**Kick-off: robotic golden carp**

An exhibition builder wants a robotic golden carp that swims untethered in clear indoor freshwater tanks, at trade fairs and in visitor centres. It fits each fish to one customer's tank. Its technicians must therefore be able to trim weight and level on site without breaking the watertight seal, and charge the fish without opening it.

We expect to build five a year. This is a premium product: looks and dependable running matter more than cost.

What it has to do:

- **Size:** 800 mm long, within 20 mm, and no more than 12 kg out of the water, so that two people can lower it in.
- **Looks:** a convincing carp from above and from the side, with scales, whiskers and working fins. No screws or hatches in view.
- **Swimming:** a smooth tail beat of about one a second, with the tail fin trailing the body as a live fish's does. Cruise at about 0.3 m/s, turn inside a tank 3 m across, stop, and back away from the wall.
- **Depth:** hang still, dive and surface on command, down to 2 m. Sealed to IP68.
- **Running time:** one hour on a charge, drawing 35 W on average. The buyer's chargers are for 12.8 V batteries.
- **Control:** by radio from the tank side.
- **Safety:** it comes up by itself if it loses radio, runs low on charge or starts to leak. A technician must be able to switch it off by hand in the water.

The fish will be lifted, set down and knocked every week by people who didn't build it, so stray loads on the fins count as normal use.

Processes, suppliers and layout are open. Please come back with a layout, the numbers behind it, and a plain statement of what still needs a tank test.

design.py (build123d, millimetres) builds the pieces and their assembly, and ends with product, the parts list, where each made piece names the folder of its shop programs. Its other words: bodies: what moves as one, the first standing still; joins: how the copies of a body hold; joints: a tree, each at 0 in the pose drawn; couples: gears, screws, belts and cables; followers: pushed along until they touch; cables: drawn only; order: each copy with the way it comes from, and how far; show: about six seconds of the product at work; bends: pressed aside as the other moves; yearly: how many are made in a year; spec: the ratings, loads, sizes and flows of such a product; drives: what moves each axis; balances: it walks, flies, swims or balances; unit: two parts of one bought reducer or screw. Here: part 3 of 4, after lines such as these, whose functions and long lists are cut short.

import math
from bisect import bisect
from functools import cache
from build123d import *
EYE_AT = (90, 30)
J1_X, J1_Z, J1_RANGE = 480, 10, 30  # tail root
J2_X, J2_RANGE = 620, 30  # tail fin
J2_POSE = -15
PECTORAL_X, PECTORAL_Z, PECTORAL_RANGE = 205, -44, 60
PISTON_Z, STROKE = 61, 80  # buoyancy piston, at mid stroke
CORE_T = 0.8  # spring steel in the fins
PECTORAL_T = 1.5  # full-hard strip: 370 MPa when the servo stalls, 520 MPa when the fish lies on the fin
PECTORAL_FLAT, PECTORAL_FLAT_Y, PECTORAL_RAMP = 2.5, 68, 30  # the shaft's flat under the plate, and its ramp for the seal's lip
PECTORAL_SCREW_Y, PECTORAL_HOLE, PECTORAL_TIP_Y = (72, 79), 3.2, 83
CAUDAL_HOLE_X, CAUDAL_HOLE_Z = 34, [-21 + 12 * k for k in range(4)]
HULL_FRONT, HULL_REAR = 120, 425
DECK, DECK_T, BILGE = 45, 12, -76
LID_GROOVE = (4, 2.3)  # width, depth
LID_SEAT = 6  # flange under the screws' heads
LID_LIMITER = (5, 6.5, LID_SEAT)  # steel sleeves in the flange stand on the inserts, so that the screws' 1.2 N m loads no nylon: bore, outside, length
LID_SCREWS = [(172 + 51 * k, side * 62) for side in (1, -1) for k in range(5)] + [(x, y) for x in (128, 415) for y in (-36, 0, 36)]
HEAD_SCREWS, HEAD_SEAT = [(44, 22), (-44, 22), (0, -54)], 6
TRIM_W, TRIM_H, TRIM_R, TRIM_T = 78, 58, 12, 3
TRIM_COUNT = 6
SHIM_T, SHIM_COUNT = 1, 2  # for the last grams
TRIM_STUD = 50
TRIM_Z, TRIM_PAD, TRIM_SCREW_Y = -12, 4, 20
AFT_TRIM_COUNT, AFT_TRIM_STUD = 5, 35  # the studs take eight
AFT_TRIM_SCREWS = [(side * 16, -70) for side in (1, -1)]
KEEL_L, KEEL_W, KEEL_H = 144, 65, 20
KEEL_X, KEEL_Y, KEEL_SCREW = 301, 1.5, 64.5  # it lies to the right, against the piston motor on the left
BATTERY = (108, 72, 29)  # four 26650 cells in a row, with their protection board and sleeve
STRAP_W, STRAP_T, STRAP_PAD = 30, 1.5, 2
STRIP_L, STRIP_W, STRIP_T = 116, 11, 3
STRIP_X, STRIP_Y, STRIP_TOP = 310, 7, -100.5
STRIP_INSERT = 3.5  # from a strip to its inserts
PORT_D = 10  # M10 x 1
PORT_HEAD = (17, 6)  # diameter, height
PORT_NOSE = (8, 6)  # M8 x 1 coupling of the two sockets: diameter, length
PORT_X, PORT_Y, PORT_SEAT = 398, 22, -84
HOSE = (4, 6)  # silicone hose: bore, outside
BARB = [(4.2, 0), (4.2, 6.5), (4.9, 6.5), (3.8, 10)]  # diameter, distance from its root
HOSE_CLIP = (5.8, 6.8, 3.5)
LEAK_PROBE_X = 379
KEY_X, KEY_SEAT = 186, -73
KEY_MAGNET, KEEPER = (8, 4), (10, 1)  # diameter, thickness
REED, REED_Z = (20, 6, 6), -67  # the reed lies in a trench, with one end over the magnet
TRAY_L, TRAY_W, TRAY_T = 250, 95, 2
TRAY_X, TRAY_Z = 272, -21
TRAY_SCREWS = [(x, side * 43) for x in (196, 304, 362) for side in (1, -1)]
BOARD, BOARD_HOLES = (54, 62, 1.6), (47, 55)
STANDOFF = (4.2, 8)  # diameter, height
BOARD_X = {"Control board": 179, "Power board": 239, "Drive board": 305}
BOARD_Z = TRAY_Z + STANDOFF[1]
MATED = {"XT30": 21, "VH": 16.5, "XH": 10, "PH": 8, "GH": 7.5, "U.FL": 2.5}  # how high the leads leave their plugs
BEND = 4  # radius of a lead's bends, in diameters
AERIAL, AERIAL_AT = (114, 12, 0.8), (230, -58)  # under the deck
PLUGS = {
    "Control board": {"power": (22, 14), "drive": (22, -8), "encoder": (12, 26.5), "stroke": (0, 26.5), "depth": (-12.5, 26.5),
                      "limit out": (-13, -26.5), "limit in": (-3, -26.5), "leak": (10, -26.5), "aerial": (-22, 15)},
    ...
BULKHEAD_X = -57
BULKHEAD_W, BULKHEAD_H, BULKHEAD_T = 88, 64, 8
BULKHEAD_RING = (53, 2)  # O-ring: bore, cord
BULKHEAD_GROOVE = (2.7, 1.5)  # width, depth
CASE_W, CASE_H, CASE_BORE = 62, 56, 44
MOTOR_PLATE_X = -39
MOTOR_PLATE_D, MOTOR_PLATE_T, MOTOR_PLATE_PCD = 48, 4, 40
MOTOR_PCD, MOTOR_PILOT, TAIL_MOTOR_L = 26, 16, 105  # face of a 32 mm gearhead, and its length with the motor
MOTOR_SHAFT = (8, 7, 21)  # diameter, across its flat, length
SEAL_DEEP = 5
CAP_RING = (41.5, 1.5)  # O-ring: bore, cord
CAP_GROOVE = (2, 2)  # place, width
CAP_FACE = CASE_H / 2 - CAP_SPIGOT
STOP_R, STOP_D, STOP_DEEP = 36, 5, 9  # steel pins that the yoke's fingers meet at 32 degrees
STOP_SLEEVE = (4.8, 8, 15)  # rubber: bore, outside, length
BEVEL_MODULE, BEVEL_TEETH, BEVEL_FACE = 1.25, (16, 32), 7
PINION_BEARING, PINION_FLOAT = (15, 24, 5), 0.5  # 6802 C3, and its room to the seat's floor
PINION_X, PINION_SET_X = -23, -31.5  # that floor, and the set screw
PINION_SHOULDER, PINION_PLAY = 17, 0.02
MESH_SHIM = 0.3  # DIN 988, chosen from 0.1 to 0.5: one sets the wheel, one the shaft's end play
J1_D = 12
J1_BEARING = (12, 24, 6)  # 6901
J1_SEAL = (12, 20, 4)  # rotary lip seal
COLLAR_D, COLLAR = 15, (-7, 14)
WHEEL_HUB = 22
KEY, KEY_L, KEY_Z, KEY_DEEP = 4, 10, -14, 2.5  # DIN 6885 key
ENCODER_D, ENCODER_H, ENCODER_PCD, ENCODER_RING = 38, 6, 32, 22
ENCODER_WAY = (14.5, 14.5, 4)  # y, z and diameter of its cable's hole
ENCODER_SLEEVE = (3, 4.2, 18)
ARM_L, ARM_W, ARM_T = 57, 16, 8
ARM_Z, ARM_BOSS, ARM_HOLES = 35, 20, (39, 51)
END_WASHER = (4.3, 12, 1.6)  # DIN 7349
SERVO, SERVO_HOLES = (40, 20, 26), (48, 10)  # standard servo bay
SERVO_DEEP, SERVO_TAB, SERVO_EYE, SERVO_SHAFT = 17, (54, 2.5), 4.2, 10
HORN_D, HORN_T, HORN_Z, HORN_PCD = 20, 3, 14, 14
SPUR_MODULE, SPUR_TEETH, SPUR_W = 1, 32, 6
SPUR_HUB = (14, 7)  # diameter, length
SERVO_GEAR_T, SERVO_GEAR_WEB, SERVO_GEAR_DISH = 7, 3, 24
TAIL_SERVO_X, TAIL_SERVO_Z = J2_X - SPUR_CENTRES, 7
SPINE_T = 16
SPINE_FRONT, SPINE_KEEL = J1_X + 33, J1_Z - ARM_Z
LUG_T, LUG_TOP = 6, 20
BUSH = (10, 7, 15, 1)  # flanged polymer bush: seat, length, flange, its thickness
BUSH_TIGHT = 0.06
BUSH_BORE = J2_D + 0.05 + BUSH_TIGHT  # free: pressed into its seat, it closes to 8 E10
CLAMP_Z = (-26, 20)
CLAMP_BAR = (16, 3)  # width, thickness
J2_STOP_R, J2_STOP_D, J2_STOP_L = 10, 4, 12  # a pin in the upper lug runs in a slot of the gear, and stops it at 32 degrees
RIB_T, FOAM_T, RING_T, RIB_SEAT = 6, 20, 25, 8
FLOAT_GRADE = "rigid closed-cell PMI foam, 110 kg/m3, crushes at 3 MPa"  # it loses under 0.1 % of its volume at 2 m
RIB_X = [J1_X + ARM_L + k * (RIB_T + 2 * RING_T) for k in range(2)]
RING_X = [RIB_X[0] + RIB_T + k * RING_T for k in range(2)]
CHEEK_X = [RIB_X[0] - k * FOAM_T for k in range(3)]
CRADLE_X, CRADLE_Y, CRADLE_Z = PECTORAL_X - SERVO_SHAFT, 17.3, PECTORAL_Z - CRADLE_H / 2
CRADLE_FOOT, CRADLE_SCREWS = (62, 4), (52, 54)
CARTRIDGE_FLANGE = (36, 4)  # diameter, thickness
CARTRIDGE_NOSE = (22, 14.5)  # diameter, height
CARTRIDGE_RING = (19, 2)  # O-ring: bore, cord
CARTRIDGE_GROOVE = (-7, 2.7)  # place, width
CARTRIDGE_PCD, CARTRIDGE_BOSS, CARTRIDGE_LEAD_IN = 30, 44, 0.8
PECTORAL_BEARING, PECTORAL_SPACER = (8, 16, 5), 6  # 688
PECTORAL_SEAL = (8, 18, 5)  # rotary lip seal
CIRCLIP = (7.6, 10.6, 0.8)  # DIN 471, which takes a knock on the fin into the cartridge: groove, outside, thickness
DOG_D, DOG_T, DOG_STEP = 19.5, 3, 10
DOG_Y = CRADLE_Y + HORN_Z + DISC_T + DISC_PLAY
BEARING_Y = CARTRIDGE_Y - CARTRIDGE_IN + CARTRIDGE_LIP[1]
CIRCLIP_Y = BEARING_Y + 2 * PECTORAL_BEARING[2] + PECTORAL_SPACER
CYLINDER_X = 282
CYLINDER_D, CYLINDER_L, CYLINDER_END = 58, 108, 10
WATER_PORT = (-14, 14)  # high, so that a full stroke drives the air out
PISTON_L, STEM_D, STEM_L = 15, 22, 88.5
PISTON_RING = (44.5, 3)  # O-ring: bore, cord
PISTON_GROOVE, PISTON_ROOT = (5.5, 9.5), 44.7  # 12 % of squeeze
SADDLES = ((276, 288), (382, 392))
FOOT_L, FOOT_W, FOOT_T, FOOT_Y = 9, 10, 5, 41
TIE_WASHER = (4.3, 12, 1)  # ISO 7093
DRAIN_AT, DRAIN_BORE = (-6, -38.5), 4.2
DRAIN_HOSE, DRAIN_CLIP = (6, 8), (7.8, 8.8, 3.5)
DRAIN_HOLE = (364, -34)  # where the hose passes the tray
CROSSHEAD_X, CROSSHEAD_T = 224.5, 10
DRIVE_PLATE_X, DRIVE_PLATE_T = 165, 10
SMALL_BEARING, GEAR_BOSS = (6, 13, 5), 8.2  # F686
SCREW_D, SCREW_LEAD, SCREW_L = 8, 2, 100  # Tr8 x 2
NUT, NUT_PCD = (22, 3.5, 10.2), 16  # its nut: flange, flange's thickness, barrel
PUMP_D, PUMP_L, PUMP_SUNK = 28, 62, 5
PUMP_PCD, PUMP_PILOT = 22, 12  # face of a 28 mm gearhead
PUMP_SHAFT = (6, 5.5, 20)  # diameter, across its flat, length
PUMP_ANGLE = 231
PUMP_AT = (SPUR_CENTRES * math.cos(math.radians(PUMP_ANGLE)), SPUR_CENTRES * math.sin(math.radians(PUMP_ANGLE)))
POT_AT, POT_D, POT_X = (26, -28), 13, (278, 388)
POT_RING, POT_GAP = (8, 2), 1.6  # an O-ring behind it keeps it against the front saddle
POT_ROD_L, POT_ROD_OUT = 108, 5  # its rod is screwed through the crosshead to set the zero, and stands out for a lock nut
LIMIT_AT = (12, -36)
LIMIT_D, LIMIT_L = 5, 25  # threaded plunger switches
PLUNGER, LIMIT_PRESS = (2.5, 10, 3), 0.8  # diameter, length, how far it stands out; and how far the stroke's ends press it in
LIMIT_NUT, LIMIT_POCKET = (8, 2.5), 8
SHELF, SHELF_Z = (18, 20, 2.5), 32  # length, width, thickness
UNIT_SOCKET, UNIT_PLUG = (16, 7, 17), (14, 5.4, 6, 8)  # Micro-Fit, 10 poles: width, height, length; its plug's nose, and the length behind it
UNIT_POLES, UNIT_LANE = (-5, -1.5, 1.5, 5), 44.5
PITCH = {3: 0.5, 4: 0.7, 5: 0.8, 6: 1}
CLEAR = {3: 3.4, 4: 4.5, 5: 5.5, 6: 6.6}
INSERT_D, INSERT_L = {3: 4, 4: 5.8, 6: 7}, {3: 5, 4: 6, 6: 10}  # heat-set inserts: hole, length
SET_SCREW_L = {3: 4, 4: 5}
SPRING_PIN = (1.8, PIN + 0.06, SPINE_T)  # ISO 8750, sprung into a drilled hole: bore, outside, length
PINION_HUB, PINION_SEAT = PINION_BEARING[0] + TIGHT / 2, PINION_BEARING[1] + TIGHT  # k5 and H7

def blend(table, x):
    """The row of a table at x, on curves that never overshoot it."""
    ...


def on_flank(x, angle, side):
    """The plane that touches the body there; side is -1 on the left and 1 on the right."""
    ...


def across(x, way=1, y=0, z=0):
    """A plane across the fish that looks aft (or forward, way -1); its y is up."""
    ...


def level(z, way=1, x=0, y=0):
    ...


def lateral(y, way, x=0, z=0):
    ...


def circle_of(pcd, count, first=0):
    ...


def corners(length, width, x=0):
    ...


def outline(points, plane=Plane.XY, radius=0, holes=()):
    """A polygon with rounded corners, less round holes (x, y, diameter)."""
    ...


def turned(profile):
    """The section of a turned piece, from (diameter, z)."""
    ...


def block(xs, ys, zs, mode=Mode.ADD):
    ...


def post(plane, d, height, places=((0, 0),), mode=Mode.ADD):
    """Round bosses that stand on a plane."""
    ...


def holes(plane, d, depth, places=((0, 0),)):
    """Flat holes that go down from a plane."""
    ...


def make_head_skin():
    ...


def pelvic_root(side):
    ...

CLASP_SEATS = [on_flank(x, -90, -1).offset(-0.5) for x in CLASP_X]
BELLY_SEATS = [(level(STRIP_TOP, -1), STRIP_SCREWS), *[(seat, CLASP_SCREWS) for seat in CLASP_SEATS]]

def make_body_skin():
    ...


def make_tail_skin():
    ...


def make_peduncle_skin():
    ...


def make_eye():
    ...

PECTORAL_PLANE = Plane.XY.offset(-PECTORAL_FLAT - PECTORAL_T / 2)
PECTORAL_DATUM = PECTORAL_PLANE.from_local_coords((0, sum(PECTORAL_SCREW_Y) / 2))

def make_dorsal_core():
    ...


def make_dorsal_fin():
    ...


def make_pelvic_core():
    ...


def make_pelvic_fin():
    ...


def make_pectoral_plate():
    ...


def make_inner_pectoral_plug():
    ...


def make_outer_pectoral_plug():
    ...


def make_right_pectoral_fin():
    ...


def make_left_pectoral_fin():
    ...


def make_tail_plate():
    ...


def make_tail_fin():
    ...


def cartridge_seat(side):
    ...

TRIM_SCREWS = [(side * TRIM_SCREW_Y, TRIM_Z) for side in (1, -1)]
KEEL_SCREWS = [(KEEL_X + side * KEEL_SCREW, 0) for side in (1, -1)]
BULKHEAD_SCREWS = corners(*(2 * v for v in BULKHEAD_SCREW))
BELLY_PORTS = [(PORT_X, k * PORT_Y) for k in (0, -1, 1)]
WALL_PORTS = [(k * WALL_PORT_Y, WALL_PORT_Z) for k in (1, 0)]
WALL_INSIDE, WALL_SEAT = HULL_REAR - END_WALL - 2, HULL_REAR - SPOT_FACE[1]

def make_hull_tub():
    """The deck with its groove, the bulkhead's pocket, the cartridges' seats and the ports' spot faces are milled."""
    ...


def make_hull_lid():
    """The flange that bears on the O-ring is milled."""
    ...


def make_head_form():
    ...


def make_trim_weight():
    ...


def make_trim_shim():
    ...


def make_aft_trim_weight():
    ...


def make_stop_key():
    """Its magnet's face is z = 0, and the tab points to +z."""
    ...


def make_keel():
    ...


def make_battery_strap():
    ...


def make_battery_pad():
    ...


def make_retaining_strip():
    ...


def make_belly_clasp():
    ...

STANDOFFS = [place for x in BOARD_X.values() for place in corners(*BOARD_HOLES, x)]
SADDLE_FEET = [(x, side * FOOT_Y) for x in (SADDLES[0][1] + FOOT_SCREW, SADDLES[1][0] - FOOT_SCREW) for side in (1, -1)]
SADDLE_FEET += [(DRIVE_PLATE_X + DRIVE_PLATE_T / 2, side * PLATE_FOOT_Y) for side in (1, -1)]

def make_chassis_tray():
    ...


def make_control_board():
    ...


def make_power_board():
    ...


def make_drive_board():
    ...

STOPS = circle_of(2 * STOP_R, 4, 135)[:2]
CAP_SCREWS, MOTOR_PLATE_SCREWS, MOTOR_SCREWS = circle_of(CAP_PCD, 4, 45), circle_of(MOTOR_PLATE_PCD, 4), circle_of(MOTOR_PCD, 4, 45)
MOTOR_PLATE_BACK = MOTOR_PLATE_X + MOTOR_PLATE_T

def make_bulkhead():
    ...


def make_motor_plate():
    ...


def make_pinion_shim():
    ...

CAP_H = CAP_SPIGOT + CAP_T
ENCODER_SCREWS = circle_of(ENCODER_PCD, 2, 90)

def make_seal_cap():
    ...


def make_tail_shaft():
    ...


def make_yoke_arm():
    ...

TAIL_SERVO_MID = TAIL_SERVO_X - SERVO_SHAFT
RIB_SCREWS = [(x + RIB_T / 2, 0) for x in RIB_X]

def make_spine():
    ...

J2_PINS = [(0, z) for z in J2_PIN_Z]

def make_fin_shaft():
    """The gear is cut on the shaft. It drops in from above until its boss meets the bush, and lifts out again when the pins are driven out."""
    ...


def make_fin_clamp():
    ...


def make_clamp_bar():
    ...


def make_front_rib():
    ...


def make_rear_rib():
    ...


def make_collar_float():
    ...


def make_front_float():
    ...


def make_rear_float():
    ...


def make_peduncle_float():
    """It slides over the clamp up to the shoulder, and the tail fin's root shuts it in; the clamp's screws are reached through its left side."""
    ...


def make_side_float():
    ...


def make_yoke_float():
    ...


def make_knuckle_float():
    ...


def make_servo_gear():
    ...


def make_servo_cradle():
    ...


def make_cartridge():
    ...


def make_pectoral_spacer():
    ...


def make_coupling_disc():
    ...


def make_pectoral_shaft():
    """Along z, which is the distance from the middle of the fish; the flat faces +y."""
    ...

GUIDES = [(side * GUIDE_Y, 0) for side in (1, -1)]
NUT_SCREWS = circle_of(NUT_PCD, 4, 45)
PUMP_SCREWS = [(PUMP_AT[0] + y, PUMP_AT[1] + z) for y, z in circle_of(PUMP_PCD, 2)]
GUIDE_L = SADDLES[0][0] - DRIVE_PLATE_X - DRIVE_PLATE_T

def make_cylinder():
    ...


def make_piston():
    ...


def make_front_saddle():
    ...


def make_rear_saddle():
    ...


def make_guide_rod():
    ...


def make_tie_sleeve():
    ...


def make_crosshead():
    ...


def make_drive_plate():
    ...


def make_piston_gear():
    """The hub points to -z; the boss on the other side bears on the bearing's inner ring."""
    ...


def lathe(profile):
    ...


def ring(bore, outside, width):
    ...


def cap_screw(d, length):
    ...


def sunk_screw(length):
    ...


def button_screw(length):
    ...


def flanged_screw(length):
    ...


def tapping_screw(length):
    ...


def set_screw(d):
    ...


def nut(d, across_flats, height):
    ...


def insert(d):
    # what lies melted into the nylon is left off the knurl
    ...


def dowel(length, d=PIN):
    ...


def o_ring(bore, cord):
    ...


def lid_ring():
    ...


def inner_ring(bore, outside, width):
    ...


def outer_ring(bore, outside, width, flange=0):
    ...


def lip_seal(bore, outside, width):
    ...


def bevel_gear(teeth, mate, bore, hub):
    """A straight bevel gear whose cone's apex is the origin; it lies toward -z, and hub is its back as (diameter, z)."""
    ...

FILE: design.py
def bevel_wheel():
    back = MESH_SHIM - CAP_FACE
    with BuildPart() as wheel:
        add(bevel_gear(*BEVEL_TEETH[::-1], J1_D, [(WHEEL_HUB, -14), (WHEEL_HUB, back + 1), (COLLAR_D, back + 1), (COLLAR_D, back)]))
        post(level(COLLAR[0], -1), WHEEL_HUB - 2, 4)
        holes(level(0), J1_D, CAP_FACE)
        block((0, J1_D / 2 + KEY - KEY_DEEP + 0.3), (-KEY / 2, KEY / 2), (0, -CAP_FACE), Mode.SUBTRACT)
    return wheel.part


def flat_at(shaft):
    """How far a shaft's flat lies from its axis."""
    return shaft[1] - shaft[0] / 2


def bevel_pinion():
    """Its hub is the journal of its bearing, and its D-shaped bore is H7."""
    bore = MOTOR_SHAFT[0] + PINION_PLAY
    with BuildPart() as pinion:
        add(bevel_gear(*BEVEL_TEETH, bore, [(PINION_HUB, -22), (PINION_HUB, MOTOR_PLATE_BACK)]))
        add(Pos(0, 0, PINION_X - PINION_FLOAT) * ring(bore + 1, PINION_SHOULDER, 2.8))
        with BuildSketch(level(MOTOR_PLATE_BACK + 1.2)):
            Circle(bore / 2 + 0.2)
            split(bisect_by=Plane.YZ.offset(flat_at(MOTOR_SHAFT) + PINION_PLAY / 2), keep=Keep.TOP)
        extrude(amount=MOTOR_SHAFT[2] - MOTOR_PLATE_T - 1.2)
        post(across(0, z=PINION_SET_X), 4, PINION_HUB, mode=Mode.SUBTRACT)
    return pinion.part


def key():
    with BuildPart() as part:
        with BuildSketch():
            SlotOverall(KEY_L, KEY, rotation=90)
        extrude(amount=KEY)
    return part.part


def gearmotor(head, can, length, pilot, screws, shaft):
    """Its face is z = 0, and its shaft points to +z."""
    with BuildPart() as motor:
        revolve(turned([(0, -length), (can, -length), (can, -0.4 * length), (head, -0.4 * length), (head, 0), (pilot - 0.05, 0), (pilot - 0.05, 2), (shaft[0] + 0.05, 2), (shaft[0] + 0.05, -8), (0, -8)]), Axis.Z)
        holes(level(0), 3, 7, screws)
    return motor.part


def motor_shaft(sizes):
    d, _, length = sizes
    with BuildPart() as shaft:
        post(level(-8), d, length + 8)
        block((flat_at(sizes), d), (-d, d), (5, length), Mode.SUBTRACT)
    return shaft.part


def encoder_head():
    with BuildPart() as head:
        add(ring(ENCODER_RING + 1, ENCODER_D, ENCODER_H))
        holes(level(ENCODER_H), 3.2, ENCODER_H, ENCODER_SCREWS)
    return head.part


def encoder_ring():
    top = CAP_FACE - COLLAR[1] - MESH_SHIM - 0.1
    return lathe([(J1_D + 0.04, 0), (ENCODER_RING, 0), (ENCODER_RING, top - 1), (COLLAR_D, top - 1), (COLLAR_D, top), (J1_D + 0.04, top)])


def servo_case():
    """The output is the z axis, and the tabs' underside z = 0."""
    top = SERVO[2] - SERVO_DEEP
    with BuildPart() as case:
        with BuildSketch(level(-SERVO_DEEP, x=-SERVO_SHAFT)):
            RectangleRounded(*SERVO[:2], 1.5)
        extrude(amount=SERVO[2])
        block((-SERVO_SHAFT - SERVO_TAB[0] / 2, SERVO_TAB[0] / 2 - SERVO_SHAFT), (-9, 9), (0, SERVO_TAB[1]))
        holes(level(SERVO_TAB[1]), SERVO_EYE, SERVO_TAB[1], corners(*SERVO_HOLES, -SERVO_SHAFT))
        post(level(top), 10, 1.5)
        holes(level(top + 1.5), 6.05, 6)
    return case.part


def servo_horn():
    with BuildPart() as horn:
        post(level(SERVO[2] - SERVO_DEEP - 4.5), 6, 8)
        post(level(HORN_Z - HORN_T), HORN_D, HORN_T)
        holes(level(HORN_Z), 3, HORN_T, circle_of(HORN_PCD, 4))
    return horn.part


def lead_screw():
    """z = 0 is its shoulder."""
    end = -DRIVE_PLATE_T - 3 - SPUR_W - SPUR_HUB[1]
    with BuildPart() as screw:
        revolve(turned([(0, end), (6, end), (6, 0), (SCREW_D, 0), (SCREW_D, SCREW_L), (0, SCREW_L)]), Axis.Z)
        block((flat_at(PUMP_SHAFT), 4), (-3, 3), (end, end + 10), Mode.SUBTRACT)
    return screw.part


def lead_nut():
    with BuildPart() as part:
        revolve(turned([(SCREW_D + 0.1, -NUT[1]), (NUT[0], -NUT[1]), (NUT[0], 0), (NUT[2], 0), (NUT[2], CROSSHEAD_T), (SCREW_D + 0.1, CROSSHEAD_T)]), Axis.Z)
        holes(level(0), CLEAR[3], NUT[1], NUT_SCREWS)
    return part.part


def hull_port(wall, inside, passage=0, nose=False):
    """A fitting with an M10 x 1 stem: its head lies on z = 0 over an O-ring; inside is what follows the stem, as (diameter, distance)."""
    (d, h), (thin, long), stem = PORT_HEAD, PORT_NOSE, -wall - 7
    top = [(0, h + long), (thin, h + long), (thin, h)] if nose else [(passage, h)]
    return lathe([*top, (d, h), (d, 0), (15, 0), (15, 1.15), (11, 1.15), (11, 0), (PORT_D, 0), (PORT_D, stem), *[(wide, stem - far) for wide, far in inside], (passage, stem - inside[-1][1])])


def coupling_nut(*outside):
    """What screws on a socket's nose; outside is its outline, as (diameter, z)."""
    d, deep = PORT_NOSE[0], PORT_NOSE[1] + 1
    return lathe([(d, 0), *outside, (0, outside[-1][1]), (0, deep), (d, deep)])


def limit_switch():
    """Its plunger comes out of the face z = 0, toward -z."""
    bore, deep = PLUNGER[0] + 0.05, PLUNGER[1]
    return lathe([(bore, 0), (LIMIT_D, 0), (LIMIT_D, LIMIT_L), (0, LIMIT_L), (0, deep), (bore, deep)])


def unit_socket():
    """Its mouth is z = 0."""
    (w, h, length), (nose_w, nose_h, nose, _) = UNIT_SOCKET, UNIT_PLUG
    with BuildPart() as part:
        block((-w / 2, w / 2), (-h / 2, h / 2), (-length, 0))
        block((-nose_w / 2, nose_w / 2), (-nose_h / 2, nose_h / 2), (-nose, 0), Mode.SUBTRACT)
    return part.part


def unit_plug():
    (w, h, _), (nose_w, nose_h, nose, length) = UNIT_SOCKET, UNIT_PLUG
    with BuildPart() as part:
        block((-w / 2, w / 2), (-h / 2, h / 2), (0, length))
        block((-nose_w / 2, nose_w / 2), (-nose_h / 2, nose_h / 2), (-nose, 0))
    return part.part


def elbow():
    with BuildPart() as part:
        revolve(turned([(0, -CYLINDER_END), (5, -CYLINDER_END), (5, 0), (8, 0), (8, 9), (0, 9)]), Axis.Z)
        add(lateral(-4, -1, z=5.5).location * lathe([(0, -4), (BARB[0][0], -4), *BARB[1:], (0, BARB[-1][1])]))
        holes(level(6.5), 2.5, 7 + CYLINDER_END)
        post(lateral(0, -1, z=5.5), 2.5, 14, mode=Mode.SUBTRACT)
    return part.part


BARB_TIPS = Vector(PORT_X, -PORT_Y, BILGE + 17), Vector(CYLINDER_X + CYLINDER_L + 5.5, WATER_PORT[0], PISTON_Z + WATER_PORT[1] - 14)


def hose():
    low, high = BARB_TIPS
    way = [(0, *low - Vector(0, 0, 8)), (8, *low), (73, high.X, -22.5, J1_Z - 4), (128, *high), (136, *high + Vector(0, 0, 8))]
    places = [blend(way, k * way[-1][0] / 34) for k in range(35)]
    with BuildPart() as part:
        for d, mode in zip(HOSE[::-1], (Mode.ADD, Mode.SUBTRACT)):
            add(Solid.make_loft([Wire.make_circle(d / 2, Plane.XY.shift_origin((x, y, 0)).offset(z)) for x, y, z in places]), mode=mode)
    return part.part


def drain_hose():
    """It falls all the way from the sump to the leak probe."""
    x, y, z = SADDLES[0][1] + 1, DRAIN_AT[0], PISTON_Z + DRAIN_AT[1]
    with BuildPart() as part:
        with BuildLine() as way:
            FilletPolyline((x, y, z), (x + 15, y, z), (*DRAIN_HOLE, 6), (*DRAIN_HOLE, -34), (LEAK_PROBE_X + 1, -12, -49), (LEAK_PROBE_X + 1, -5, BILGE + 8), radius=20)
        with BuildSketch(across(x, 1, y, z)):
            Circle(DRAIN_HOSE[1] / 2)
            Circle(DRAIN_HOSE[0] / 2, mode=Mode.SUBTRACT)
        sweep(path=way.line)
    return part.part


def brick(length, width, height):
    with BuildPart() as part:
        extrude(outline([(-length / 2, -width / 2), (length / 2, -width / 2), (length / 2, width / 2), (-length / 2, width / 2)], radius=1), height)
    return part.part


def stud(length):
    return lathe([(0, -length), (4, -length), (4, 0), (0, 0)])


def clinch_nut():
    return lathe([(3, -0.9), (STANDOFF[0], -0.9), (STANDOFF[0], 0), (6.3, 0), (6.3, 1.5), (3, 1.5)])


def rod(d, length):
    return lathe([(0, 0), (d, 0), (d, length), (0, length)])


# ======== Where the pieces lie

FLOAT_Z = STRIP_T - STRIP_TOP  # the belly strips are its lowest faces
AFLOAT = Pos(0, 0, FLOAT_Z)
SIDES = (-1, 1)  # left, right
HALF_TOOTH = 180 / SPUR_TEETH
ROOT = AFLOAT * Pos(J1_X, 0, J1_Z)
FIN = AFLOAT * Pos(J2_X, 0, 0) * Rot(0, 0, J2_POSE)
SERVO_OUT = AFLOAT * Pos(TAIL_SERVO_X, 0, TAIL_SERVO_Z) * Rot(0, 0, HALF_TOOTH - J2_POSE)
PINION = ROOT * across(0).location * Rot(0, 0, 180 / BEVEL_TEETH[0])
CAPS = [ROOT * level(way * CAP_FACE, way).location for way in (1, -1)]
CARTRIDGES = [AFLOAT * cartridge_seat(side).location for side in SIDES]
PECTORAL_SERVOS = [AFLOAT * lateral(side * CRADLE_Y, side, PECTORAL_X, PECTORAL_Z).location for side in SIDES]
PECTORAL_SHAFTS = [AFLOAT * Plane((PECTORAL_X, 0, PECTORAL_Z), x_dir=(side, 0, 0), z_dir=(0, side, 0)).location for side in SIDES]
PECTORAL_FINS = AFLOAT * Pos(PECTORAL_X, 0, PECTORAL_Z)
GEAR_X, SCREW_X, PUMP_X = DRIVE_PLATE_X - 2 - SPUR_W, DRIVE_PLATE_X + DRIVE_PLATE_T + 1, DRIVE_PLATE_X + DRIVE_PLATE_T - PUMP_SUNK
PUMP_TURN = PUMP_ANGLE - 180 + HALF_TOOTH
KEEL_TOP = BILGE + KEEL_H
SHIMS_X = HULL_FRONT - TRIM_PAD - TRIM_COUNT * TRIM_T
AFT_TRIM_X = HULL_REAR + AFT_TRIM_COUNT * TRIM_T
PLUNGER_X = (CROSSHEAD_X - STROKE / 2 + LIMIT_PRESS, CROSSHEAD_X + CROSSHEAD_T + STROKE / 2 - LIMIT_PRESS)  # their tips
LIMIT_X = (PLUNGER_X[0] - PLUNGER[2], PLUNGER_X[1] + PLUNGER[2])
UNIT_X, UNIT_Z = SADDLES[0][1] + SHELF[0] / 2, PISTON_Z + SHELF_Z + UNIT_SOCKET[1] / 2


def at(plane, places=((0, 0),), frame=AFLOAT):
    return [frame * plane.location * Pos(*place) for place in places]


def in_line(x, way=1, place=(0, 0)):
    """A place on the buoyancy unit."""
    return AFLOAT * across(x, way, place[0], PISTON_Z + place[1]).location


def copies(places, piece):
    return [place * piece for place in places]


PISTON_GEARS = [in_line(GEAR_X) * Rot(0, 0, PUMP_ANGLE), in_line(GEAR_X, 1, PUMP_AT) * Rot(0, 0, PUMP_TURN)]
THRUST_BEARINGS = [in_line(SCREW_X - SMALL_BEARING[2]), in_line(DRIVE_PLATE_X - 1 + SMALL_BEARING[2], -1)]
BELLY = [AFLOAT * level(PORT_SEAT, -1, x, y).location for x, y in BELLY_PORTS]
WALL = at(across(WALL_SEAT), WALL_PORTS)
CHEEKS = [at(across(x, -1)) + at(across(x - FOAM_T)) for x in CHEEK_X]
BELLY_WALL, REAR_WALL = BILGE - PORT_SEAT, WALL_SEAT - WALL_INSIDE
STOP_KEY = AFLOAT * level(KEY_SEAT, -1, KEY_X).location
UNIT_MOUTH = AFLOAT * lateral(UNIT_SOCKET[2] / 2, 1, UNIT_X, UNIT_Z).location
PINION_RINGS = PINION * Pos(0, 0, PINION_X - PINION_FLOAT - PINION_BEARING[2])
PECTORAL_BEARINGS = [shaft * Pos(0, 0, y) for shaft in PECTORAL_SHAFTS for y in (BEARING_Y, CIRCLIP_Y - PECTORAL_BEARING[2])]

if __name__ == "__main__":
    case, horn, washer = servo_case(), servo_horn(), ring(*END_WASHER)
    assembly = Compound(children=[
        AFLOAT * make_head_skin(),  # Head skin-1
        AFLOAT * make_body_skin(),  # Body skin-1
        AFLOAT * make_tail_skin(),  # Tail skin-1
        FIN * Pos(-J2_X, 0, 0) * make_peduncle_skin(),  # Peduncle skin-1
        *copies([AFLOAT * on_flank(*EYE_AT, side).location for side in SIDES], make_eye()),  # Eye
        AFLOAT * make_dorsal_fin(),  # Dorsal fin-1
        AFLOAT * make_dorsal_core(),  # Dorsal core-1
        *copies([AFLOAT * pelvic_root(side).location for side in SIDES], make_pelvic_fin()),  # Pelvic fin
        *copies([AFLOAT * pelvic_root(side).location for side in SIDES], make_pelvic_core()),  # Pelvic core
        PECTORAL_FINS * Pos(0, -PECTORAL_DATUM.Y, PECTORAL_DATUM.Z) * make_left_pectoral_fin(),  # Left pectoral fin-1
        PECTORAL_FINS * Pos(PECTORAL_DATUM) * make_right_pectoral_fin(),  # Right pectoral fin-1
        *copies([PECTORAL_FINS * PECTORAL_PLANE.location * Rot(turn, 0, 0) for turn in (180, 0)], make_pectoral_plate()),  # Pectoral plate
        *copies([p for side in SIDES for p in at(level(-PECTORAL_FLAT - PECTORAL_T, -1), [(0, -side * y) for y in PECTORAL_SCREW_Y], PECTORAL_FINS)], button_screw(6)),  # Pectoral fin screw
        *copies([PECTORAL_FINS * Rot(0, 0, turn) * Pos(0, PECTORAL_SCREW_Y[0], 0) for turn in (180, 0)], make_inner_pectoral_plug()),  # Inner pectoral plug
        *copies([PECTORAL_FINS * Rot(0, 0, turn) * Pos(0, PECTORAL_SCREW_Y[1], 0) for turn in (180, 0)], make_outer_pectoral_plug()),  # Outer pectoral plug
        FIN * make_tail_fin(),  # Tail fin-1
        FIN * make_tail_plate(),  # Tail plate-1
        *copies([AFLOAT * level(STRIP_TOP, -1, STRIP_X, side * STRIP_Y).location for side in SIDES], make_retaining_strip()),  # Retaining strip
        *copies([AFLOAT * seat.location for seat in CLASP_SEATS], make_belly_clasp()),  # Belly clasp

        *copies([p for seat, screws in BELLY_SEATS for p in at(seat.offset(STRIP_T), screws)], sunk_screw(12)),  # Strip screw
        *copies([p for seat, screws in BELLY_SEATS for p in at(seat.offset(-STRIP_INSERT), screws)], insert(3)),  # Strip insert

        AFLOAT * make_hull_tub(),  # Hull tub-1
        AFLOAT * make_hull_lid(),  # Hull lid-1
        AFLOAT * Pos(0, 0, DECK - LID_GROOVE[1] / 2) * lid_ring(),  # Lid O-ring-1
        *copies(at(level(DECK + LID_SEAT), LID_SCREWS), flanged_screw(12)),  # Lid screw
        *copies(at(level(DECK), LID_SCREWS), ring(*LID_LIMITER)),  # Lid limiter
        *copies(at(level(DECK), LID_SCREWS), insert(4)),  # Lid insert
        AFLOAT * make_head_form(),  # Head form-1
        *copies(at(across(HULL_FRONT - HEAD_SEAT, -1), HEAD_SCREWS), flanged_screw(12)),  # Head screw
        *copies(at(across(HULL_FRONT, -1), HEAD_SCREWS) + at(across(HULL_FRONT - TRIM_PAD, -1), TRIM_SCREWS), insert(4)),  # Front insert
        *copies([AFLOAT * across(HULL_FRONT - TRIM_PAD - k * TRIM_T, -1, z=TRIM_Z).location for k in range(TRIM_COUNT)], make_trim_weight()),  # Trim weight
        *copies([AFLOAT * across(SHIMS_X - k * SHIM_T, -1, z=TRIM_Z).location for k in range(SHIM_COUNT)], make_trim_shim()),  # Trim shim
        *copies(at(across(HULL_FRONT - TRIM_PAD + INSERT_L[4] - TRIM_STUD, -1), TRIM_SCREWS), stud(TRIM_STUD)),  # Trim stud
        *copies(at(across(SHIMS_X - SHIM_COUNT * SHIM_T, -1), TRIM_SCREWS) + at(across(AFT_TRIM_X), AFT_TRIM_SCREWS), nut(4, 7, 5)),  # Trim nut
        *copies(at(across(HULL_REAR), AFT_TRIM_SCREWS), insert(4)),  # Rear insert
        *copies([AFLOAT * across(HULL_REAR + k * TRIM_T).location for k in range(AFT_TRIM_COUNT)], make_aft_trim_weight()),  # Aft trim weight
        *copies(at(across(HULL_REAR - INSERT_L[4] + AFT_TRIM_STUD), AFT_TRIM_SCREWS), stud(AFT_TRIM_STUD)),  # Aft trim stud
        AFLOAT * Pos(KEEL_X, 0, BILGE) * make_keel(),  # Keel-1
        *copies(at(level(KEEL_TOP + STRAP_T), KEEL_SCREWS), cap_screw(6, 30)),  # Keel screw
        *copies(at(level(BILGE), KEEL_SCREWS), insert(6)),  # Keel insert
        AFLOAT * Pos(KEEL_X, 0, KEEL_TOP) * brick(*BATTERY),  # Battery-1
        AFLOAT * Pos(KEEL_X, 0, KEEL_TOP + BATTERY[2]) * make_battery_pad(),  # Battery pad-1
        AFLOAT * Pos(KEEL_X, 0, KEEL_TOP) * make_battery_strap(),  # Battery strap-1
        BELLY[0] * hull_port(BELLY_WALL, [(8, 0), (8, 6)], nose=True),  # Charge socket-1
        BELLY[0] * Pos(0, 0, PORT_HEAD[1]) * coupling_nut((14, 0), (14, 11), (12, 12)),  # Charge cap-1
        BELLY[1] * hull_port(BELLY_WALL, BARB, 2.5),  # Water port-1
        BELLY[2] * hull_port(BELLY_WALL, [(7, 0), (7, 3)]),  # Relief valve-1
        WALL[0] * hull_port(REAR_WALL, [(8, 0), (8, 4)]),  # Depth sensor-1
        WALL[1] * hull_port(REAR_WALL, [(8, 0), (8, 2)], nose=True),  # Servo socket-1
        WALL[1] * Pos(0, 0, PORT_HEAD[1]) * coupling_nut((11, 0), (11, 10), (9, 10), (6, 22)),  # Servo plug-1
        *copies([port * Pos(0, 0, 0.6) for port in BELLY + WALL], o_ring(11.5, 1.5)),  # Port O-ring
        *copies(at(level(BILGE), BELLY_PORTS) + [port * Pos(0, 0, -REAR_WALL - 5) for port in WALL], nut(PORT_D, 16, 5)),  # Port nut
        AFLOAT * Pos(LEAK_PROBE_X, 0, BILGE) * brick(7, 16, 3),  # Leak probe-1
        AFLOAT * Pos(KEY_X - REED[0] / 2, 0, REED_Z) * brick(*REED),  # Stop reed switch-1
        STOP_KEY * Pos(0, 0, -KEEPER[1]) * rod(*KEEPER),  # Key keeper-1
        STOP_KEY * rod(*KEY_MAGNET),  # Key magnet-1
        STOP_KEY * make_stop_key(),  # Stop key-1

        AFLOAT * Pos(0, 0, TRAY_Z) * make_chassis_tray(),  # Chassis tray-1
        *copies(at(level(TRAY_Z + TRAY_T), TRAY_SCREWS), tapping_screw(9.5)),  # Tray screw
        *copies(at(level(TRAY_Z), STANDOFFS), ring(3, *STANDOFF)),  # Standoff
        AFLOAT * Pos(BOARD_X["Control board"], 0, BOARD_Z) * make_control_board(),  # Control board-1
        AFLOAT * Pos(BOARD_X["Power board"], 0, BOARD_Z) * make_power_board(),  # Power board-1
        AFLOAT * Pos(BOARD_X["Drive board"], 0, BOARD_Z) * make_drive_board(),  # Drive board-1
        *copies(at(level(BOARD_Z + BOARD[2]), STANDOFFS), cap_screw(3, 8)),  # Board screw
        AFLOAT * level(DECK - DECK_T, -1, *AERIAL_AT).location * brick(*AERIAL),  # Aerial-1

        ROOT * make_bulkhead(),  # Bulkhead-1
        ROOT * across(BULKHEAD_X + BULKHEAD_GROOVE[1] / 2).location * o_ring(*BULKHEAD_RING),  # Bulkhead O-ring-1
        *copies(at(across(BULKHEAD_X + BULKHEAD_T), BULKHEAD_SCREWS, ROOT), cap_screw(4, 14)),  # Bulkhead screw
        *copies(at(across(BULKHEAD_X), BULKHEAD_SCREWS, ROOT), insert(4)),  # Bulkhead insert
        ROOT * across(MOTOR_PLATE_X).location * make_motor_plate(),  # Motor plate-1
        *copies(at(across(MOTOR_PLATE_X, -1), MOTOR_PLATE_SCREWS, ROOT), cap_screw(3, 10)),  # Motor plate screw
        ROOT * across(MOTOR_PLATE_X, 1, *ENCODER_WAY[:2]).location * ring(*ENCODER_SLEEVE),  # Cable grommet-1
        ROOT * across(MOTOR_PLATE_X).location * gearmotor(32, 30, TAIL_MOTOR_L, MOTOR_PILOT, MOTOR_SCREWS, MOTOR_SHAFT),  # Tail motor-1
        PINION * Pos(0, 0, MOTOR_PLATE_X) * motor_shaft(MOTOR_SHAFT),  # Tail motor shaft-1
        *copies(at(across(MOTOR_PLATE_BACK), MOTOR_SCREWS, ROOT), sunk_screw(10)),  # Tail motor screw
        PINION * bevel_pinion(),  # Bevel pinion-1
        PINION * across(flat_at(MOTOR_SHAFT) + SET_SCREW_L[4], z=PINION_SET_X).location * set_screw(4),  # Pinion set screw-1
        ROOT * across(MOTOR_PLATE_BACK).location * make_pinion_shim(),  # Pinion shim-1
        PINION_RINGS * inner_ring(*PINION_BEARING),  # Pinion bearing inner-1
        PINION_RINGS * outer_ring(*PINION_BEARING),  # Pinion bearing outer-1
        ROOT * bevel_wheel(),  # Bevel wheel-1
        *copies([ROOT * Pos(0, 0, z) for z in (CAP_FACE - MESH_SHIM - 0.1, -CAP_FACE)], ring(J1_D + 0.05, 18, MESH_SHIM)),  # Shaft shim
        ROOT * make_tail_shaft(),  # Tail shaft-1
        ROOT * across(J1_D / 2 - KEY_DEEP, z=KEY_Z).location * key(),  # Key-1
        *copies(CAPS, make_seal_cap()),  # Seal cap
        *copies([cap * Pos(0, 0, CAP_GROOVE[0] + CAP_GROOVE[1] / 2) for cap in CAPS], o_ring(*CAP_RING)),  # Cap O-ring
        *copies([p for cap in CAPS for p in at(level(CAP_H), CAP_SCREWS, cap)], sunk_screw(12)),  # Cap screw
        *copies(CAPS, inner_ring(*J1_BEARING)),  # Tail bearing inner
        *copies(CAPS, outer_ring(*J1_BEARING)),  # Tail bearing outer
        *copies([cap * Pos(0, 0, CAP_H - SEAL_DEEP) for cap in CAPS], lip_seal(*J1_SEAL)),  # Tail lip seal
        CAPS[0] * Pos(0, 0, -ENCODER_H) * encoder_head(),  # Encoder head-1
        ROOT * Pos(0, 0, COLLAR[1]) * encoder_ring(),  # Encoder ring-1
        *copies(at(level(-ENCODER_H, -1), ENCODER_SCREWS, CAPS[0]), cap_screw(3, 10)),  # Encoder screw
        *copies([p for way in (1, -1) for p in at(level(way * (CASE_H / 2 - STOP_DEEP), way), STOPS, ROOT)], dowel(STOP_DEEP + STOP_SLEEVE[2], STOP_D)),  # Stop pin
        *copies([p for way in (1, -1) for p in at(level(way * CASE_H / 2, way), STOPS, ROOT)], ring(*STOP_SLEEVE)),  # Stop sleeve
        AFLOAT * across(HULL_REAR).location * make_collar_float(),  # Collar float-1

        *copies([ROOT * Pos(0, 0, z) for z in (ARM_Z, -ARM_Z - ARM_T)], make_yoke_arm()),  # Yoke arm
        *copies([ROOT * level(way * (ARM_Z + ARM_T), way).location for way in (1, -1)], washer),  # Shaft washer
        *copies([ROOT * level(way * (ARM_Z + ARM_T + END_WASHER[2]), way).location for way in (1, -1)], cap_screw(4, 10)),  # Shaft screw
        *copies([p for way in (1, -1) for p in at(level(way * (ARM_Z + ARM_T), way), [(x, 0) for x in ARM_HOLES], ROOT)], cap_screw(4, 16)),  # Arm screw
        AFLOAT * make_spine(),  # Spine-1
        AFLOAT * Pos(TAIL_SERVO_X, 0, TAIL_SERVO_Z) * case,  # Tail servo-1
        SERVO_OUT * horn,  # Tail servo horn-1
        *copies(at(level(TAIL_SERVO_Z + SERVO_TAB[1]), corners(*SERVO_HOLES, TAIL_SERVO_MID)), cap_screw(3, 8)),  # Tail servo screw
        SERVO_OUT * Pos(0, 0, HORN_Z) * make_servo_gear(),  # Servo gear-1
        *copies(at(level(HORN_Z + SERVO_GEAR_WEB), circle_of(HORN_PCD, 2, 90), SERVO_OUT), cap_screw(3, 6)),  # Servo gear screw
        *copies(at(level(SPINE_KEEL + LUG_T, x=J2_X)) + at(level(LUG_TOP - LUG_T, -1, J2_X)),
                lathe([(BUSH_BORE, -LUG_T), (BUSH[0] + BUSH_TIGHT, -LUG_T), (BUSH[0] + BUSH_TIGHT, 0), (BUSH[2], 0), BUSH[2:], (BUSH_BORE, BUSH[3])])),  # Fin bush
        AFLOAT * across(RIB_X[0]).location * make_front_rib(),  # Front rib-1
        AFLOAT * across(RIB_X[1]).location * make_rear_rib(),  # Rear rib-1
        *copies(at(level(SPINE_KEEL - RIB_SEAT, -1), RIB_SCREWS), cap_screw(3, 14)),  # Rib screw
        AFLOAT * across(RING_X[0]).location * make_front_float(),  # Front float-1
        AFLOAT * across(RING_X[1]).location * make_rear_float(),  # Rear float-1
        FIN * across(0).location * make_peduncle_float(),  # Peduncle float-1
        *copies(CHEEKS[0], make_side_float()),  # Side float
        *copies(CHEEKS[1], make_yoke_float()),  # Yoke float
        *copies(CHEEKS[2], make_knuckle_float()),  # Knuckle float
        FIN * make_fin_shaft(),  # Fin shaft-1
        AFLOAT * Pos(J2_X - J2_STOP_R, 0, LUG_TOP - LUG_T) * dowel(J2_STOP_L, J2_STOP_D),  # Fin stop pin-1
        FIN * make_fin_clamp(),  # Fin clamp-1
        *copies(at(lateral(SPINE_T / 2, -1), J2_PINS, FIN), ring(*SPRING_PIN)),  # Fin cross pin
        FIN * lateral(-CORE_T / 2, -1, CAUDAL_HOLE_X, sum(CLAMP_Z) / 2).location * make_clamp_bar(),  # Clamp bar-1
        *copies(at(lateral(-CORE_T / 2 - CLAMP_BAR[1], -1), [(CAUDAL_HOLE_X, z) for z in CAUDAL_HOLE_Z], FIN), cap_screw(3, 10)),  # Clamp screw

        AFLOAT * Pos(CRADLE_X, 0, PECTORAL_Z) * make_servo_cradle(),  # Servo cradle-1
        *copies(at(level(CRADLE_Z + CRADLE_FOOT[1]), corners(*CRADLE_SCREWS, CRADLE_X)), tapping_screw(9.5)),  # Cradle screw
        *copies(PECTORAL_SERVOS, case),  # Pectoral servo
        *copies(PECTORAL_SERVOS, horn),  # Pectoral servo horn
        *copies([p for servo in PECTORAL_SERVOS for p in at(level(SERVO_TAB[1]), corners(*SERVO_HOLES, -SERVO_SHAFT), servo)], tapping_screw(9.5)),  # Pectoral servo screw
        *copies([p for servo in PECTORAL_SERVOS for p in at(level(HORN_Z), circle_of(HORN_PCD, 2, 90), servo)], cap_screw(3, 4)),  # Dog screw
        *copies([servo * Pos(0, 0, HORN_Z) for servo in PECTORAL_SERVOS], make_coupling_disc()),  # Coupling disc
        *copies(CARTRIDGES, make_cartridge()),  # Cartridge
        *copies([seat * Pos(0, 0, CARTRIDGE_GROOVE[0] + CARTRIDGE_GROOVE[1] / 2) for seat in CARTRIDGES], o_ring(*CARTRIDGE_RING)),  # Cartridge O-ring
        *copies([p for seat in CARTRIDGES for p in at(level(CARTRIDGE_FLANGE[1]), circle_of(CARTRIDGE_PCD, 3), seat)], tapping_screw(13)),  # Cartridge screw
        *copies(PECTORAL_BEARINGS, inner_ring(*PECTORAL_BEARING)),  # Pectoral bearing inner
        *copies(PECTORAL_BEARINGS, outer_ring(*PECTORAL_BEARING)),  # Pectoral bearing outer
        *copies([shaft * Pos(0, 0, BEARING_Y + PECTORAL_BEARING[2]) for shaft in PECTORAL_SHAFTS], make_pectoral_spacer()),  # Pectoral spacer
        *copies([shaft * Pos(0, 0, CIRCLIP_Y + 0.05) for shaft in PECTORAL_SHAFTS], ring(*CIRCLIP)),  # Pectoral circlip
        *copies([seat * Pos(0, 0, CARTRIDGE_NOSE[1] - PECTORAL_SEAL[2]) for seat in CARTRIDGES], lip_seal(*PECTORAL_SEAL)),  # Pectoral lip seal
        *copies(PECTORAL_SHAFTS, make_pectoral_shaft()),  # Pectoral shaft
        *copies([p for shaft in PECTORAL_SHAFTS for p in at(level(DOG_Y + DOG_T - 6), circle_of(HORN_PCD, 2), shaft)], dowel(6)),  # Drive pin

        in_line(CYLINDER_X) * make_cylinder(),  # Cylinder-1
        in_line(CROSSHEAD_X + CROSSHEAD_T) * make_piston(),  # Piston-1
        in_line(CROSSHEAD_X + CROSSHEAD_T + STEM_L + sum(PISTON_GROOVE) / 2) * o_ring(*PISTON_RING),  # Piston O-ring-1
        in_line(SADDLES[0][0]) * make_front_saddle(),  # Front saddle-1
        in_line(SADDLES[1][0]) * make_rear_saddle(),  # Rear saddle-1
        *copies(at(level(TRAY_Z + TRAY_T + FOOT_T), SADDLE_FEET), cap_screw(3, 10)),  # Saddle screw
        *copies(at(level(TRAY_Z, -1), SADDLE_FEET), clinch_nut()),  # Saddle nut
        *copies([in_line(SCREW_X - 1, 1, place) for place in GUIDES], make_guide_rod()),  # Guide rod
        *copies([in_line(DRIVE_PLATE_X, -1, place) for place in GUIDES], cap_screw(4, 20)),  # Guide screw
        *copies([in_line(SADDLES[1][1] + 5, 1, place) for place in GUIDES], stud(130)),  # Tie rod
        *copies([in_line(SADDLES[0][0] + TIE_WASHER[2], 1, place) for place in GUIDES], make_tie_sleeve()),  # Tie sleeve
        *copies([in_line(x, 1, place) for x in (SADDLES[1][1], SADDLES[0][0]) for place in GUIDES], ring(*TIE_WASHER)),  # Tie washer
        *copies([in_line(SADDLES[1][1] + TIE_WASHER[2], 1, place) for place in GUIDES], nut(4, 7, 3.2)),  # Tie nut
        in_line(CROSSHEAD_X) * make_crosshead(),  # Crosshead-1
        in_line(CROSSHEAD_X) * lead_nut(),  # Lead nut-1
        *copies([in_line(CROSSHEAD_X - NUT[1], -1, place) for place in NUT_SCREWS], cap_screw(3, 20)),  # Lead nut screw
        in_line(SCREW_X) * Rot(0, 0, PUMP_ANGLE) * lead_screw(),  # Lead screw-1
        in_line(DRIVE_PLATE_X) * make_drive_plate(),  # Drive plate-1
        *copies(THRUST_BEARINGS, inner_ring(*SMALL_BEARING)),  # Screw bearing inner
        *copies(THRUST_BEARINGS, outer_ring(*SMALL_BEARING, 15)),  # Screw bearing outer
        *copies(PISTON_GEARS, make_piston_gear()),  # Piston gear
        *copies([gear * across(flat_at(PUMP_SHAFT) + SET_SCREW_L[3], z=-SPUR_HUB[1] / 2).location for gear in PISTON_GEARS], set_screw(3)),  # Set screw
        in_line(PUMP_X, -1, PUMP_AT) * gearmotor(PUMP_D, PUMP_D - 1, PUMP_L, PUMP_PILOT, circle_of(PUMP_PCD, 2), PUMP_SHAFT),  # Piston motor-1
        in_line(PUMP_X, -1, PUMP_AT) * Rot(0, 0, 180 - PUMP_TURN) * motor_shaft(PUMP_SHAFT),  # Piston motor shaft-1
        *copies([in_line(DRIVE_PLATE_X, -1, place) for place in PUMP_SCREWS], sunk_screw(10)),  # Piston motor screw
        in_line(POT_X[0], 1, POT_AT) * lathe([(4.1, 0), (POT_D, 0), (POT_D, POT_X[1] - POT_X[0]), (0, POT_X[1] - POT_X[0]), (0, 100), (4.1, 100)]),  # Stroke potentiometer-1
        in_line(POT_X[1] + POT_GAP / 2, 1, POT_AT) * o_ring(*POT_RING),  # Potentiometer O-ring-1
        in_line(CROSSHEAD_X - POT_ROD_OUT, 1, POT_AT) * rod(4, POT_ROD_L),  # Stroke potentiometer rod-1
        in_line(CROSSHEAD_X, -1, POT_AT) * nut(4, 7, 3.2),  # Potentiometer nut-1
        *copies([in_line(x, way, LIMIT_AT) for x, way in zip(LIMIT_X, SIDES)], limit_switch()),  # Limit switch
        *copies([in_line(x, way, LIMIT_AT) for x, way in zip(PLUNGER_X, SIDES)], rod(*PLUNGER[:2])),  # Limit plunger
        *copies([in_line(DRIVE_PLATE_X, -1, LIMIT_AT), in_line(SADDLES[0][0] + LIMIT_POCKET, -1, LIMIT_AT), in_line(SADDLES[0][1], 1, LIMIT_AT)], nut(LIMIT_D, *LIMIT_NUT)),  # Limit nut
        UNIT_MOUTH * unit_socket(),  # Unit socket-1
        UNIT_MOUTH * unit_plug(),  # Unit plug-1
        in_line(CYLINDER_X + CYLINDER_L, 1, WATER_PORT) * elbow(),  # Hose elbow-1
        AFLOAT * hose(),  # Water hose-1
        *copies([AFLOAT * Pos(tip) * level(4 * way, way).location for tip, way in zip(BARB_TIPS, (-1, 1))], ring(*HOSE_CLIP)),  # Hose clip
        AFLOAT * drain_hose(),  # Drain hose-1
        in_line(SADDLES[0][1] + 2.5, 1, DRAIN_AT) * ring(*DRAIN_CLIP),  # Drain clip-1
    ])


# ======== The product

def named(name, *numbers):
    """Copies of a piece: named("Pin", 3) is the first three, named("Pin", 3, 4) the third and fourth."""
    first, last = numbers if len(numbers) == 2 else (1, numbers[0])
    return [f"{name}-{k}" for k in range(first, last + 1)]


def ones(*names):
    return [f"{name}-1" for name in names]


def made(name, material, finish, **more):
    return {name: {"folder": name.lower().replace(" ", "_"), "material": material, "finish": finish, **more}}


def bought(what, *names, **more):
    return {name: {"bought": what, **more} for name in names}


def thread(male, d, start, end, places=((0, 0),), pitch=None):
    return [{"male": male, "d": d, "pitch": pitch or PITCH[d], "from": [x, y, start], "to": [x, y, end]} for x, y in places]


def spot(x, y, z):
    return [x, y, z + FLOAT_Z]


def put(copies, way=None, travel=60, **more):
    return {"put": [copies] if isinstance(copies, str) else copies, **({"from": way, "travel": travel} if way else {}), **more}


def group(name, *steps):
    return {"group": name, "steps": list(steps)}


def pairs(firsts, seconds, join):
    return [[a, b, join] for a, b in zip(firsts, seconds * len(firsts) if len(seconds) == 1 else seconds)]


def plug(board, name, d, kind, pin=(0, 0)):
    """A lead's way down through its plug, from a corner so high that it bends clear of the plug's top."""
    x, y = PLUGS[board][name]
    return [(BOARD_X[board] + x + pin[0], y + pin[1], BOARD_Z + BOARD[2] + rise) for rise in (MATED[kind] + BEND * d, 0)]


def cable(d, finish, *points):
    """Straight runs with rounded corners. Points are (x, y, z), followed by the body if that isn't the front body."""
    places, bodies = [Vector(p[:3]) for p in points], [p[3] if len(p) > 3 else "front body" for p in points]
    legs = [(b - a).normalized() for a, b in zip(places, places[1:])]
    through = [(bodies[0], places[0], legs[0])]
    for on, place, a, b in zip(bodies[1:], places[1:], legs, legs[1:]):
        half, radius = math.radians(a.get_angle(b)) / 2, BEND * d
        reach, sag = radius * math.tan(half), radius / math.cos(half) - radius
        through += [(on, place - a * reach, a), *[(on, place + (b - a).normalized() * sag, (a + b).normalized())] * (half > 0.4), (on, place + b * reach, b)]
    through.append((bodies[-1], places[-1], legs[-1]))
    return {"d": d, "finish": finish, "through": [[on, [round(v, 2) for v in spot(*place)], [round(v, 3) for v in way]] for on, place, way in through]}


def lead(d, finish, board, name, kind, *points, pin=(0, 0)):
    """A cable that ends in a plug on a board."""
    return cable(d, finish, *points, *plug(board, name, d, kind, pin))


def link(d, finish, kind, start, end):
    """A cable from one board to another."""
    return lead(d, finish, *end, kind, *plug(*start, d, kind)[::-1])


def over_cylinder(pole, side):
    """A lead's way up beside the cylinder, into the unit's socket on the left or the harness's plug on the right."""
    x, end = UNIT_X + UNIT_POLES[pole], UNIT_SOCKET[2] / 2 + UNIT_PLUG[3] * (side > 0)
    return [(x, side * UNIT_LANE, PISTON_Z + 16), (x, side * 25, UNIT_Z), (x, side * end, UNIT_Z)]


def harness(pole, z):
    """From the unit's plug down the right side."""
    return [*over_cylinder(pole, 1)[::-1], (UNIT_X + UNIT_POLES[pole], UNIT_LANE, z)]


GOLD, NYLON, ALLOY, STEEL, ACETAL = "#dcb81e plastic", "PA12", "aluminium 6061-T6", "stainless steel 316", "acetal (POM)"
GEAR_STEEL = "steel C45"
WET = {"material": STEEL, "finish": "stainless steel"}
NITRILE = {"material": "rubber NBR", "finish": "black rubber"}
SERVO_THREADS = thread(False, 3, HORN_Z, HORN_Z - HORN_T, circle_of(HORN_PCD, 4))
TAIL_MOTOR = "brushed DC motor 12 V 35 W with suppression capacitors and 32 mm planetary gearhead 50:1, 8 mm shaft, 120 rpm, 1.6 N m rated, 3.3 N m peak"
PISTON_MOTOR = "brushed DC motor 12 V 4 W with suppression capacitors and 28 mm planetary gearhead 30:1, 150 rpm, 0.2 N m rated"
TAIL_SERVO = "oil-filled underwater servo for running at 10 m, 7.4 V 12 W, low profile, metal spur gears 200:1, output in two ball bearings behind a shaft seal, 2.2 N m stall, with 25T disc horn"
PECTORAL_SERVO = "servo 7.4 V 5 W, low profile, metal spur gears 200:1, potentiometer, 1.1 N m stall, with 25T disc horn"
ENCODER = "hollow-shaft absolute magnetic encoder, 12 bit, 12 mm bore, 5 V"
LEAD_SCREW = "lead screw Tr8 x 2, stainless, machined end, with flanged nut"
LIMIT_SWITCH = "plunger limit switch, M5 x 25 threaded barrel, closes 0.3 mm in, 2.8 mm of travel"
UNIT_CONNECTOR = "keyed latching wire-to-wire connector Micro-Fit 3.0, 10 poles, 5 A"
POTENTIOMETER = "linear potentiometer 5 k, rod type, 13 mm body, 85 mm stroke"
UP, DOWN, AFT, FORE = [0, 0, 1], [0, 0, -1], [1, 0, 0], [-1, 0, 0]
FIN_AFT = [math.cos(math.radians(J2_POSE)), math.sin(math.radians(J2_POSE)), 0]
FIN_LEFT = [FIN_AFT[1], -FIN_AFT[0], 0]


NOSE_THREAD = thread(True, PORT_NOSE[0], PORT_HEAD[1] + PORT_NOSE[1], PORT_HEAD[1], pitch=1)
COUPLING_THREAD = thread(False, PORT_NOSE[0], 0, PORT_NOSE[1] + 1, pitch=1)


def port(what, name, wall, grams, nose=False):
    return bought(what, name, grams=grams, threads=thread(True, PORT_D, 0, -wall - 7, pitch=1) + NOSE_THREAD * nose, **WET)


def radial(place):
    """The way of a place's x axis."""
    return list(Plane(place).x_dir)


def pectoral_copies(k):
    return [f"Pectoral servo horn-{k}", f"Pectoral shaft-{k}", f"{('Left', 'Right')[k - 1]} pectoral fin-1", f"Pectoral plate-{k}", f"Inner pectoral plug-{k}", f"Outer pectoral plug-{k}", f"Coupling disc-{k}", f"Pectoral circlip-{k}",
            *named("Dog screw", 2 * k - 1, 2 * k), *named("Drive pin", 2 * k - 1, 2 * k), *named("Pectoral bearing inner", 2 * k - 1, 2 * k), *named("Pectoral fin screw", 2 * k - 1, 2 * k)]


def bearing(name, k):
    return [f"{name} bearing inner-{k}", f"{name} bearing outer-{k}"]


def cap_steps(k, way):
    inward = [-v for v in way]
    return [put(f"Seal cap-{k}"), put(bearing("Tail", k), inward, 20), put(f"Cap O-ring-{k}", inward, 20)]


def cartridge_steps(k, side):
    out, inward = [0, side, 0], [0, -side, 0]
    return [group(f"pectoral shaft {k}", put(f"Pectoral shaft-{k}"), put(named("Drive pin", 2 * k - 1, 2 * k), inward, 20)),
            group(f"cartridge {k}", put(f"Cartridge-{k}"), put(bearing("Pectoral", 2 * k - 1), out, 30), put(f"Pectoral spacer-{k}", out, 30), put(bearing("Pectoral", 2 * k), out, 30),
                  put(f"Cartridge O-ring-{k}", inward, 20), put(f"@pectoral shaft {k}", inward, 70), put(f"Pectoral circlip-{k}", in_place="opened"), put(f"Pectoral lip seal-{k}", out, 35)),
            put(f"Coupling disc-{k}", out, 60), put(f"@cartridge {k}", out, 80), put(named("Cartridge screw", 3 * k - 2, 3 * k), out, 60)]


def fin_steps(name, core, fin, way):
    return [group(name, put(core), put(fin, in_place="poured")), put(f"@{name}", way, 120)]


def beat(k):
    """A quarter of a tail beat: the fin lags the root by a quarter, the pectorals scull, and the piston draws water in."""
    root, lag = math.sin(k * math.pi / 2), math.sin((k - 1) * math.pi / 2)
    scull = round(35 * math.sin(k * math.pi / 4))
    return {"move": {"tail root": round(20 * root), "tail fin": round(22 * lag) - J2_POSE, "left pectoral": scull, "right pectoral": scull, "buoyancy": -1.8 * k}, "seconds": 0.38, "steady": True}


product = {
    "name": "Robotic golden carp, an underwater swimming robot fish",
    "yearly": 5,
    "balances": True,
    "pieces": {
        **{k: v for name in ("Head skin", "Body skin", "Tail skin", "Peduncle skin", "Dorsal fin", "Pelvic fin", "Left pectoral fin", "Right pectoral fin", "Tail fin", "Inner pectoral plug", "Outer pectoral plug")
           for k, v in made(name, "silicone", GOLD).items()},

        **made("Eye", "acrylic", "black plastic"),
        **{k: v for name in ("Dorsal core", "Pelvic core", "Tail plate") for k, v in made(name, "stainless spring steel 301", "stainless steel", flexible=True).items()},
        **made("Pectoral plate", "stainless spring steel 301", "stainless steel"),
        **made("Retaining strip", ACETAL, GOLD),
        **made("Belly clasp", ACETAL, GOLD),
        **made("Stop key", NYLON, GOLD),
        **{k: v for name in ("Hull tub", "Hull lid", "Head form") for k, v in made(name, NYLON, "#d9d2b4 plastic").items()},
        **{k: v for name in ("Servo cradle", "Front saddle", "Rear saddle") for k, v in made(name, NYLON, "dark grey plastic").items()},
        **{k: v for name in ("Trim weight", "Trim shim", "Aft trim weight", "Keel", "Tail shaft", "Fin shaft", "Pectoral shaft", "Pinion shim", "Tie sleeve") for k, v in made(name, STEEL, "stainless steel").items()},
        **{k: v for name in ("Bulkhead", "Seal cap", "Motor plate", "Yoke arm", "Spine", "Fin clamp", "Cartridge", "Drive plate", "Clamp bar", "Pectoral spacer") for k, v in made(name, ALLOY, "aluminium").items()},
        **{k: v for name in ("Chassis tray", "Battery strap") for k, v in made(name, "aluminium 5052-H32", "aluminium").items()},
        **{k: v for name in ("Cylinder", "Piston", "Crosshead", "Coupling disc") for k, v in made(name, ACETAL, "white plastic").items()},
        **{k: v for name in ("Front rib", "Rear rib") for k, v in made(name, "PP", "white plastic").items()},
        **{k: v for name in ("Collar", "Front", "Rear", "Peduncle", "Side", "Yoke", "Knuckle") for k, v in made(f"{name} float", "foam", "#5b8fc7 paint", grade=FLOAT_GRADE).items()},
        **made("Battery pad", "foam", "black plastic"),
        **made("Guide rod", STEEL, "stainless steel", threads=thread(False, 4, 0, 12) + thread(False, 4, GUIDE_L, GUIDE_L - 12)),
        **made("Servo gear", "phosphor bronze", "bronze"),
        # the piston's gears are steel like the motor's shaft and the bearing that they touch; they are phosphated, and run greased in the dry hull
        **made("Piston gear", GEAR_STEEL, "blackened steel"),
        **{k: v for name in BOARD_X for k, v in made(name, "FR4", "green plastic").items()},
        # The machine screws, studs and plain nuts of the drives, the tail and the fins go in with medium thread lock; the tapping screws go dry into the nylon.
        **bought("ISO4762 M3x4", "Dog screw", **WET),
        **bought("ISO4762 M3x6", "Servo gear screw", **WET),
        **bought("ISO4762 M3x8", "Board screw", "Tail servo screw", **WET),
        **bought("ISO4762 M3x10", "Motor plate screw", "Encoder screw", "Clamp screw", "Saddle screw", **WET),
